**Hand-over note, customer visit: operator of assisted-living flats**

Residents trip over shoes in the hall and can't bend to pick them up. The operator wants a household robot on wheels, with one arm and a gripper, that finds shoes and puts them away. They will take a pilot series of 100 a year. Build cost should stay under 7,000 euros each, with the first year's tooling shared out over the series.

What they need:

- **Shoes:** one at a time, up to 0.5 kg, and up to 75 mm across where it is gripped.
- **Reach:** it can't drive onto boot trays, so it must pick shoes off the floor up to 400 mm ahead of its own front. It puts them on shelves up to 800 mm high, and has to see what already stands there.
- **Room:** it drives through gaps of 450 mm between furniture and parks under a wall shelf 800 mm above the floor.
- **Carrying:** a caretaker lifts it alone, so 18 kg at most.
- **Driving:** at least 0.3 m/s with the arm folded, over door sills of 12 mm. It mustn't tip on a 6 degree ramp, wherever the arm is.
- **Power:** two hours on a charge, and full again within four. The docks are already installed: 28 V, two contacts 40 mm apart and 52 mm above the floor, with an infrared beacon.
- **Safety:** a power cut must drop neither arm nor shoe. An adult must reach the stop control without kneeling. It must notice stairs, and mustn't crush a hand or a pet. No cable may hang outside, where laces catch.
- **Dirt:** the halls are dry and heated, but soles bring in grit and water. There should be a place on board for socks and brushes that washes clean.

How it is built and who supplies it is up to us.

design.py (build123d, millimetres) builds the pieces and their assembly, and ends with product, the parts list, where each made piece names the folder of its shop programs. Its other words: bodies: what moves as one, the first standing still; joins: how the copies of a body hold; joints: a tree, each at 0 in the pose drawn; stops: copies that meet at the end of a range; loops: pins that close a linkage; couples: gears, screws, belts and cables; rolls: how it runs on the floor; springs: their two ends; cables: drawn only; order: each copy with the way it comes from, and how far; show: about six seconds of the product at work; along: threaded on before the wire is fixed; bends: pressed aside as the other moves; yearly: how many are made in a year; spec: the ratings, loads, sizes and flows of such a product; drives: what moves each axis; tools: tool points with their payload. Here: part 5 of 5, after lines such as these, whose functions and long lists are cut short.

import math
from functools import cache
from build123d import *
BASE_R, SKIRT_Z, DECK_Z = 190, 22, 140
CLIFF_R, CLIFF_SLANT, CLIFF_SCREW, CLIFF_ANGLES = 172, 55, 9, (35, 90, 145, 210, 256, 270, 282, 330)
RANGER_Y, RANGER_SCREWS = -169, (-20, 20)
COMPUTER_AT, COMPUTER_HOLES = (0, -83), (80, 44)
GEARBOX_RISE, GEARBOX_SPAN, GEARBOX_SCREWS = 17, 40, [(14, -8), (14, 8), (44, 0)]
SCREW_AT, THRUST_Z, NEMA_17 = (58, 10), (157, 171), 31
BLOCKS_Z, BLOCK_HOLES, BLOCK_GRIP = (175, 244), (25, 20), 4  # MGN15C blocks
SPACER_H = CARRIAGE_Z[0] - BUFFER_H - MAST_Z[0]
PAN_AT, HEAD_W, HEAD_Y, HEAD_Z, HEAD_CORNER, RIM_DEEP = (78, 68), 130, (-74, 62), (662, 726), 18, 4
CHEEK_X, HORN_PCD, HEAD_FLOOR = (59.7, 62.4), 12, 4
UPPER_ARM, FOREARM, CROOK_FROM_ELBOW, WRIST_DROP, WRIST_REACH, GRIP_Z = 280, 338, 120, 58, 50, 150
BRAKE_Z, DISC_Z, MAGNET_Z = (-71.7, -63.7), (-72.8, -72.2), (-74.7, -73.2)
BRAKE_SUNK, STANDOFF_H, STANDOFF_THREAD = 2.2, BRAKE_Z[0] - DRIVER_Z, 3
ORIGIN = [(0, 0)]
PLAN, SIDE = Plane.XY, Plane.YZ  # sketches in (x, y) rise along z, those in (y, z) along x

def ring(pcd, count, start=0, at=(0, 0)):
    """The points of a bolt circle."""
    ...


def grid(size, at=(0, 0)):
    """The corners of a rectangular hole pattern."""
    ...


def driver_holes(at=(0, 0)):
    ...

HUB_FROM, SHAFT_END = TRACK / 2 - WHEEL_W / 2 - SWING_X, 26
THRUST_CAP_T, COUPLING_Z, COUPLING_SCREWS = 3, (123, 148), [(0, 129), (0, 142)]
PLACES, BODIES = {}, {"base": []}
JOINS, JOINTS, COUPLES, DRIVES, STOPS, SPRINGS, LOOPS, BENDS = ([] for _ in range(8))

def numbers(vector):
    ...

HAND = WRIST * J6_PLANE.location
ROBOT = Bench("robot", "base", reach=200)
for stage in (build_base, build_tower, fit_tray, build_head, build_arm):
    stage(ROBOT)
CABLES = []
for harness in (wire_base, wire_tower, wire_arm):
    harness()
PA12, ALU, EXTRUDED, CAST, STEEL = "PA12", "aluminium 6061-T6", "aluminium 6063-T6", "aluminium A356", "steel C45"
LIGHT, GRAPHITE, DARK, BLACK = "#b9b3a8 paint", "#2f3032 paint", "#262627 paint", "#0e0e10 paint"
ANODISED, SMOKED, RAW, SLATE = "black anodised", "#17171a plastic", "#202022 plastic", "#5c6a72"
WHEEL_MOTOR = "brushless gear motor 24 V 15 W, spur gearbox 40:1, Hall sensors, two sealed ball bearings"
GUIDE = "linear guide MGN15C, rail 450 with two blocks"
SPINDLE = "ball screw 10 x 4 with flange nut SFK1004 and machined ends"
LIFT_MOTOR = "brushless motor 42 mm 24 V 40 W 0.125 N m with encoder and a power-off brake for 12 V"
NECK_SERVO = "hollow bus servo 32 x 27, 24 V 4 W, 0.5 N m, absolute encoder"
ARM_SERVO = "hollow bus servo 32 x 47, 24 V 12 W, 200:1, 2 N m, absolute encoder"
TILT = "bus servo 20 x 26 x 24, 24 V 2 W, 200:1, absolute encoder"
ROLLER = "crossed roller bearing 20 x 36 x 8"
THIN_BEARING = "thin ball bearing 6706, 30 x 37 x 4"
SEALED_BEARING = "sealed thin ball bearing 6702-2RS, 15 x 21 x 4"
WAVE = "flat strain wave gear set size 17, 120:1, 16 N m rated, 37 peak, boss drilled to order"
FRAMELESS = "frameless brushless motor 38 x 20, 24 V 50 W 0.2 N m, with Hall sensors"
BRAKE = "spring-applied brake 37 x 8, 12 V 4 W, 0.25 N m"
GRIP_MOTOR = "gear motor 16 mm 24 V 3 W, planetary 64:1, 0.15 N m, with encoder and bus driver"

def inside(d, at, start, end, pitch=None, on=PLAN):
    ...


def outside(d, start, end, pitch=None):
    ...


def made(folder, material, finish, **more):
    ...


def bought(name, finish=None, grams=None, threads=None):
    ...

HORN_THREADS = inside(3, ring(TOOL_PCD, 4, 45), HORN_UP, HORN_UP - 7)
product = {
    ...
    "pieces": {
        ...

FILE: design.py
        "Gear guard lid": made("gear_guard_lid", PA12, RAW),
        "Finger crank": made("finger_crank", ALU, ANODISED),
        "Finger link": made("finger_link", ALU, ANODISED),
        "Finger": made("finger", PA12, DARK),
        "Finger pad": made("finger_pad", "rubber NBR", "black rubber"),
        "Bumper spring": made("bumper_spring", "spring steel", "steel"),
        "Wheel spring": made("wheel_spring", "spring steel", "steel"),
        "Yoke spring": made("yoke_spring", "spring steel", "steel"),
        "Battery": bought("lithium-ion battery pack 6S2P 21.6 V 5 Ah with protection board, thermistor lead, XT30 socket and a pull tab in the middle of its underside", "blue plastic", 620),
        "Vision computer": bought("vision computer module 12 V 15 W with wireless link, camera and display ports, heat sink and fan", "black plastic", 160, inside(3, grid(COMPUTER_HOLES), 0, 7)),
        "Laser scanner": bought("laser range scanner 5 V 1 W, 0.2 to 6 m", "black plastic", 50),
        "Obstacle sensor": bought("line laser obstacle sensor 5 V 1 W", "black plastic", 18, inside(3, [(x, 0) for x in RANGER_SCREWS], 0, 7)),
        "Cliff sensor": bought("time-of-flight cliff sensor 5 V, slanted beam, switches in 10 ms", "black plastic", 2, inside(3, [(0, CLIFF_SCREW)], 0, 6)),
        "Dock eye": bought("infrared beacon receiver 5 V", "grey plastic", 2),
        "Bumper switch": bought("slotted optical sensor, gap 8, 5 V", "black plastic", 4),
        "Power switch": bought("SWITCH rocker"),
        "Stop key": bought("latching stop button 16 mm, one opening contact, 30 V 3 A", "red plastic", 14, outside(16, 0, -12, 1)),
        "Stop key nut": bought("panel nut M16x1", "steel", 3, inside(16, ORIGIN, 0, 3, 1)),
        "Caster wheel": bought("two-row omni wheel 50 x 28, bore 5, with ball bearings, 15 kg", "grey plastic", 42),
        "Wheel gearmotor": bought(WHEEL_MOTOR, "steel", 170, inside(3, GEARBOX_SCREWS, 0, -8)),
        "Wheel shaft": bought(WHEEL_MOTOR, "steel", 15, inside(3, ORIGIN, SHAFT_END, SHAFT_END - 10)),
        "Rail": bought(GUIDE, "steel", 470),
        "Rail block": bought(GUIDE, "steel", 59, inside(3, grid(BLOCK_HOLES), -16, -11, on=SIDE)),
        "Ball screw": bought(SPINDLE, "steel", 250, outside(8, THRUST_Z[0], THRUST_Z[0] - 7, 1)),
        "Ball nut": bought(SPINDLE, "steel", 160),
        "Lift motor": bought(LIFT_MOTOR, "blackened steel", 470, inside(3, grid((NEMA_17, NEMA_17)), 0, -6)),
        "Lift motor shaft": bought(LIFT_MOTOR, "steel", 9),
        "Coupling": bought("beam coupling 18 x 25, bores 5 and 6", "aluminium", 14, inside(3, COUPLING_SCREWS, 9, 3, on=SIDE)),
        "Buffer": bought("polyurethane rubber buffer 10 x 16, 95 Shore A, with M4 stud", "black rubber", 3, outside(4, 0, -8)),
        "Buffer spacer": bought("hexagon spacer M4 x 15, male and female", "zinc steel", 6, outside(4, 0, -8) + inside(4, ORIGIN, SPACER_H, SPACER_H - 9)),
        "Switching edge": bought("rubber switching edge 4 x 9, made up as a ring, trips at 10 N, with 8k2 end resistor", "black rubber", 18),
        "Slit brush": {**bought("self-adhesive pile strip 13.5 wide", "black felt", 1.5), "material": "felt"},
        "Guide pad": {**bought("self-adhesive felt pad 24 x 10 x 2", "black felt", 0.2), "material": "felt"},
        "Home sensor": bought("slotted optical sensor, gap 5, 5 V", "black plastic", 3),
        "Chain end": bought("end bracket of a round energy chain, 12 mm", "black plastic", 4),
        "Coax coupler": bought("MMCX coaxial coupler in a self-adhesive clip", "black plastic", 1.5),
        "Cable bush 6": bought("ribbed nylon cable bush for a 6 mm hole", "black plastic", 0.1),
        "Cable bush 10": bought("ribbed nylon cable bush for a 10 mm hole", "black plastic", 0.2),
        "Cable bush 10x14": bought("ribbed nylon cable bush for a 10 mm hole, 14 long", "black plastic", 0.6),
        "Cable bush 12": bought("ribbed nylon cable bush for a 12 mm hole", "black plastic", 0.3),
        "Tube liner": {**bought("thin-wall nylon sleeve 7 x 7.5, cut to 75", "white plastic", 0.5), "material": "PA6"},
        "Cable tie": bought("nylon cable tie 2.5 wide", "black plastic", 0.1),
        "Cable clip": bought("self-adhesive nylon cable clip 8 x 10", "black plastic", 0.4),
        "Touch sensor": bought("capacitive touch sensor module 30 mm, 5 V", "green plastic", 2),
        "Board spacer": bought("nylon spacer 3.2 x 6 x 5", "white plastic", 0.1),
        "Standoff": bought("steel hexagon spacer M2 x 4.5, male and female", "zinc steel", 0.5,
                           outside(2, 0, -STANDOFF_THREAD) + inside(2, ORIGIN, STANDOFF_H, STANDOFF_H - STANDOFF_THREAD)),
        "Display": bought("LCD module 6.5 inch with controller, 5 V 2 W", "black plastic", 85),
        "Speaker": bought("speaker 50 x 16, 8 ohm 2 W", "black plastic", 10),
        "Neck servo": bought(NECK_SERVO, "black plastic", 45),
        "Neck servo output": bought(NECK_SERVO, "aluminium", 12, HORN_THREADS),
        "Tilt servo": bought(TILT, "black plastic", 17),
        "Tilt horn": bought(TILT, "aluminium", 2, inside(2, ring(HORN_PCD, 2, 90), CHEEK_X[0], 56.1, on=SIDE)),
        "Depth camera": bought("stereo depth camera 84 x 22 x 19, USB, 5 V 2.5 W", "grey plastic", 60),
        "Release button": bought("flat push button 12 mm, one closing contact, 30 V 2 A", "black plastic", 6, outside(12, 0, -9, 0.75)),
        "Release button nut": bought("panel nut M12x0.75", "steel", 1, inside(12, ORIGIN, 0, 2.5, 0.75)),
        "Output bearing outer": bought(ROLLER, "steel", 23),
        "Output bearing inner": bought(ROLLER, "steel", 17),
        "Lip seal": bought("shaft lip seal 25 x 32 x 4, NBR", "black rubber", 2),
        "Inner seal": bought("shaft lip seal 9 x 13 x 3, NBR", "black rubber", 0.5),
        "Bearing shim": bought("shim ring 20 x 26 x 0.2, in steps of 0.02", "steel", 0.3),
        "Journal shim": bought("shim ring 30 x 32 x 0.4, in steps of 0.02", "steel", 0.3),
        "Flexspline": bought(WAVE, "steel", 18),
        "Circular spline": bought(WAVE, "steel", 47),
        "Wave generator": bought(WAVE, "steel", 35),
        "Joint stator": bought(FRAMELESS, "copper", 80),
        "Joint rotor": bought(FRAMELESS, "steel", 26),
        "Wave washer": bought("wave washer for a 21 mm bearing seat, free height 2.2, 60 N at 1.2", "steel", 0.3),
        "Joint brake": bought(BRAKE, "blackened steel", 38, inside(2, driver_holes(), BRAKE_Z[0], BRAKE_Z[0] + STANDOFF_THREAD + 1)),
        "Brake hub": bought(BRAKE, "steel", 6),
        "Motor encoder ring": bought("reflective code disc 14 x 25 x 0.6, track on R11", "aluminium", 0.6),
        "Output encoder ring": bought("encoder magnet ring 8.6 x 16 x 1.5, two poles", "dark grey plastic", 1.6),
        "Arm servo": bought(ARM_SERVO, "black plastic", 88),
        "Arm servo output": bought(ARM_SERVO, "aluminium", 12, HORN_THREADS),
        "Grip motor": bought(GRIP_MOTOR, "steel", 32),
        "Grip motor shaft": bought(GRIP_MOTOR, "steel", 1),
        "Wrist camera": bought("wrist depth camera with lamp 76 x 18 x 23, coaxial link, 5 V 2 W", "black plastic", 35),
        "Insert M2": bought("INSERT M2x4"),
        "Insert M3": bought("INSERT M3x6"),
        "Nut M4": bought("ISO4032 M4"),
        "Lock nut": bought("ISO4035 M8x1"),
        "Pivot pin": bought("ISO2338 6x24"),
        "Caster pin": bought("ISO2338 5x35"),
        "Dowel 3x10": bought("ISO2338 3x10"),
        "Dowel 3x16": bought("ISO2338 3x16"),
        "Dowel 3x24": bought("ISO2338 3x24"),
        "Rotor bearing outer": bought("BEARING 6801"),
        "Rotor bearing inner": bought("BEARING 6801"),
        "Sealed bearing outer": bought(SEALED_BEARING, "steel", 2),
        "Sealed bearing inner": bought(SEALED_BEARING, "steel", 1.5),
        "Screw bearing outer": bought("BEARING 608"),
        "Screw bearing inner": bought("BEARING 608"),
        "Tilt bearing outer": bought("BEARING 688"),
        "Tilt bearing inner": bought("BEARING 688"),
        "Worm bearing outer": bought("BEARING 624"),
        "Worm bearing inner": bought("BEARING 624"),
        "Forearm bearing outer": bought(THIN_BEARING, "steel", 5),
        "Forearm bearing inner": bought(THIN_BEARING, "steel", 3),
        "Sunk screw M2x6": bought("ISO10642 M2x6", "blackened steel"),
        "Sunk screw M2x8": bought("ISO10642 M2x8", "blackened steel"),
        "Sunk screw M2.5x10": bought("ISO10642 M2.5x10", "blackened steel"),
        "Sunk screw M3x8": bought("ISO10642 M3x8", "blackened steel"),
        "Sunk screw M3x12": bought("ISO10642 M3x12", "blackened steel"),
        "Sunk screw M3x14": bought("ISO10642 M3x14", "blackened steel"),
        "Sunk screw M3x16": bought("ISO10642 M3x16", "blackened steel"),
        "Sunk screw M4x16": bought("ISO10642 M4x16", "blackened steel"),
        "Set screw M3x3": bought("ISO4026 M3x3"),
        "Set screw M3x6": bought("ISO4026 M3x6"),
        "Set screw M5x6": bought("ISO4026 M5x6"),
        "Cap screw M2x4": bought("ISO4762 M2x4"),
        "Cap screw M2x8": bought("ISO4762 M2x8"),
        "Cap screw M2x10": bought("ISO4762 M2x10"),
        "Cap screw M2.5x8": bought("ISO4762 M2.5x8"),
        "Cap screw M3x8": bought("ISO4762 M3x8"),
        "Cap screw M3x10": bought("ISO4762 M3x10"),
        "Cap screw M3x12": bought("ISO4762 M3x12"),
        "Cap screw M3x20": bought("ISO4762 M3x20"),
        "Cap screw M3x60": bought("ISO4762 M3x60"),
        "Cap screw M4x14": bought("ISO4762 M4x14"),
        "Cap screw M4x16": bought("ISO4762 M4x16"),
        "Cap screw M5x12": bought("ISO4762 M5x12"),
        "Cap screw M5x20": bought("ISO4762 M5x20"),
        "Button screw M2.5x6": bought("ISO7380 M2.5x6", "blackened steel"),
        "Button screw M3x5": bought("ISO7380 M3x5"),
        "Button screw M3x6": bought("ISO7380 M3x6"),
        "Button screw M3x8": bought("ISO7380 M3x8"),
        "Button screw M3x10": bought("ISO7380 M3x10"),
        "Button screw M3x12": bought("ISO7380 M3x12"),
        "Button screw M4x12": bought("ISO7380 M4x12"),
        "Button screw M4x16": bought("ISO7380 M4x16"),
        "Tapping screw 2.2x6.5": bought("TAPPING 2.2x6.5", "blackened steel"),
        "Tapping screw 2.2x9.5": bought("TAPPING 2.2x9.5", "blackened steel"),
        "Tapping screw 2.9x9.5": bought("TAPPING 2.9x9.5"),
        "Tapping screw 2.9x13": bought("TAPPING 2.9x13"),
    },
    "bodies": BODIES,
    "joins": JOINS,
    "joints": JOINTS,
    "stops": STOPS,
    "loops": LOOPS,
    "couples": COUPLES,
    "springs": SPRINGS,
    "bends": BENDS,
    "drives": DRIVES,
    "tools": [{"on": "Palm-1", "at": numbers((HAND * Pos(0, 0, GRIP_Z)).position), "payload_kg": 0.5}],
    "rolls": {"along": [0, -1, 0], "wheels": [["left wheel", "Tyre-1"], ["right wheel", "Tyre-2"],
                                              *[[f"caster wheel {k}", f"Caster wheel-{k}"] for k in (1, 2, 3, 4)]]},
    # Supply rails
    #   FUSED 21.6 V, 15 A: battery > fuse on the main board. The dock's 28 V charge it through a 5 A fuse, a diode and a charger that needs neither
    #         switch nor controller: 0.4 A into a flat pack, 2 A to 25.2 V, about 3 h of the timer's 5.2; pack thermistor
    #   VBAT  21.6 V, 3 A fuse: FUSED through a P-FET, or on the dock its 27.5 V through a diode ahead of the charger's > power switch > three converters.
    #         RUN enables these: the dock or the closing switch raises it, and the controller holds it until the pack is down to 19.2 V.
    #   VM    21.6 V, 12 A peak: FUSED > two 16 A stop relays in series, precharged through 10 ohm by a third; they are open on the dock.
    #         The controller measures behind each contact, and doesn't start again if one has stuck.
    #         A brake chopper holds VM to 27 V (2.7 A), and suppressors back it; the drivers' bridges bear 40 V.
    #   VMT   10 A fuse: VM > three Micro-Fit contacts, AWG 20 > tower board > the arm's bus, four 3 A contacts and four AWG 24 cores to each pole
    #   VMH   1 A fuse on the tower board: VMT > neck and tilt servo
    #   VMD   10 A fuse: VM > the drivers of wheels and lift, on a bus like the arm's
    #   +12VB 12 V, 3 A: FUSED > 2 A fuse > a converter that runs only at the controller's word > stop key and release button
    #   COIL  12 V, 1.4 A: stop key > the relays' coils and the lift's brake
    #   BRAKES 11.6 V, 1 A: COIL through a diode, or the release button > a core of the arm's bus > the brakes of J1, J2 and J3
    #   12 V, 3 A: converter on the main board > the vision computer, which feeds its fan and both cameras
    #   5 V, 3 A: converter on the main board > scanner, obstacle sensor, dock eyes, bumper, cliff and home sensors; 3.3 V from it for the controller
    #   5 V, 3 A: converter on the tower board > display, speaker amplifier, touch sensor
    # Drives; the controller keeps the sum of their currents under 12 A, and that of each bus under 10
    #   wheels, 2 x 15 W, 2 A peak, and lift, 40 W, 5 A peak: a driver board each on the battery bay; motor and sensor leads, and the lift's brake lead
    #   J1, J2, J3, 50 W, 4.2 A peak in the phases (two 3 A contacts each), 3 A from the bus: the driver board in each cartridge, with the brake's output,
    #         the Hall inputs, an optical reader for the motor and an absolute magnetic one for the output
    #   J4, J5, J6, gripper, neck and tilt: their own drivers on the same VM and CAN
    #   The stop key itself breaks the supply of all four brakes; VM has no way to their coils.
    #   The sunk release button only gives the arm's brakes their supply back. The one joint chosen on the display then opens, with its windings shorted,
    #         and shuts again over 15 degrees a second. Switched off, the button is dead; it never reaches the lift's brake.
    #   The lift pushes down with 50 N at most, and creeps at 10 mm/s over its last 30 and when it homes; the switching edge sends it up again.
    #   CAN ends in 120 ohm at the left wheel's driver and in the gripper's; each controller has a resonator.
    # Inputs of the main board: two light barriers at the bumper, eight cliff sensors, home sensor, switching edge, a dock eye in front and one over the contacts,
    #   the dock's voltage, obstacle sensor, scanner, stop key, and a tilt sensor on the board
    # Data: a cable each from the vision computer to the main board, the head camera, the wrist camera and the display, which passes on sound and the head key
    "cables": CABLES,
    "order": ROBOT.steps,
    "show": [
        {"move": {"lift": 200, "roll": 250, "head tilt": 25}, "seconds": 1.2},
        {"move": {"J5": -120}, "seconds": 0.7},
        {"move": {"J3": -80}, "seconds": 0.8},
        {"move": {"J2": 125, "J3": -125, "J5": -98}, "seconds": 1.2},
        {"move": {"lift": 0, "J6": 60, "head pan": -15}, "seconds": 0.8},
        {"move": {"grip": 52}, "seconds": 0.5},
        {"move": {"lift": 300, "J1": 20, "J4": 30, "J6": 0, "roll": 0, "head pan": 15}, "seconds": 1.4},
        {"move": {"lift": 0, "J1": 0, "J4": 0, "head pan": 0}, "seconds": 1.0},
        {"move": {"grip": 0}, "seconds": 0.4},
    ],
    # With a shoe straight ahead at full reach gravity holds 10.2 N m, of which the springs take 3.2: it begins to lift on a slope of 8.7 degrees, and of 5.9
    # with the lift up, where it falls at 6.2. With the arm slanting outward and up it falls at 5 to 6; parked, at 17.
    # The controller takes the centre of mass from the joints and the slope from the tilt sensor, and shortens the reach so that 8 degrees are left and
    # the yoke stays on its rest. If the base lifts by 1 degree, it stops, lowers the lift and draws the arm in.
    # Folded it drives at 0.3 m/s at most, and with the arm out at 0.15 m/s and 0.3 m/s2. Parked and forward, it crosses a square 15 mm sill at a friction of 0.5.
    "spec": {"grams": 13900, "size": [2 * BASE_R, None, HEAD_Z[1]], "volts": 21.6, "run_hours": 2},
}
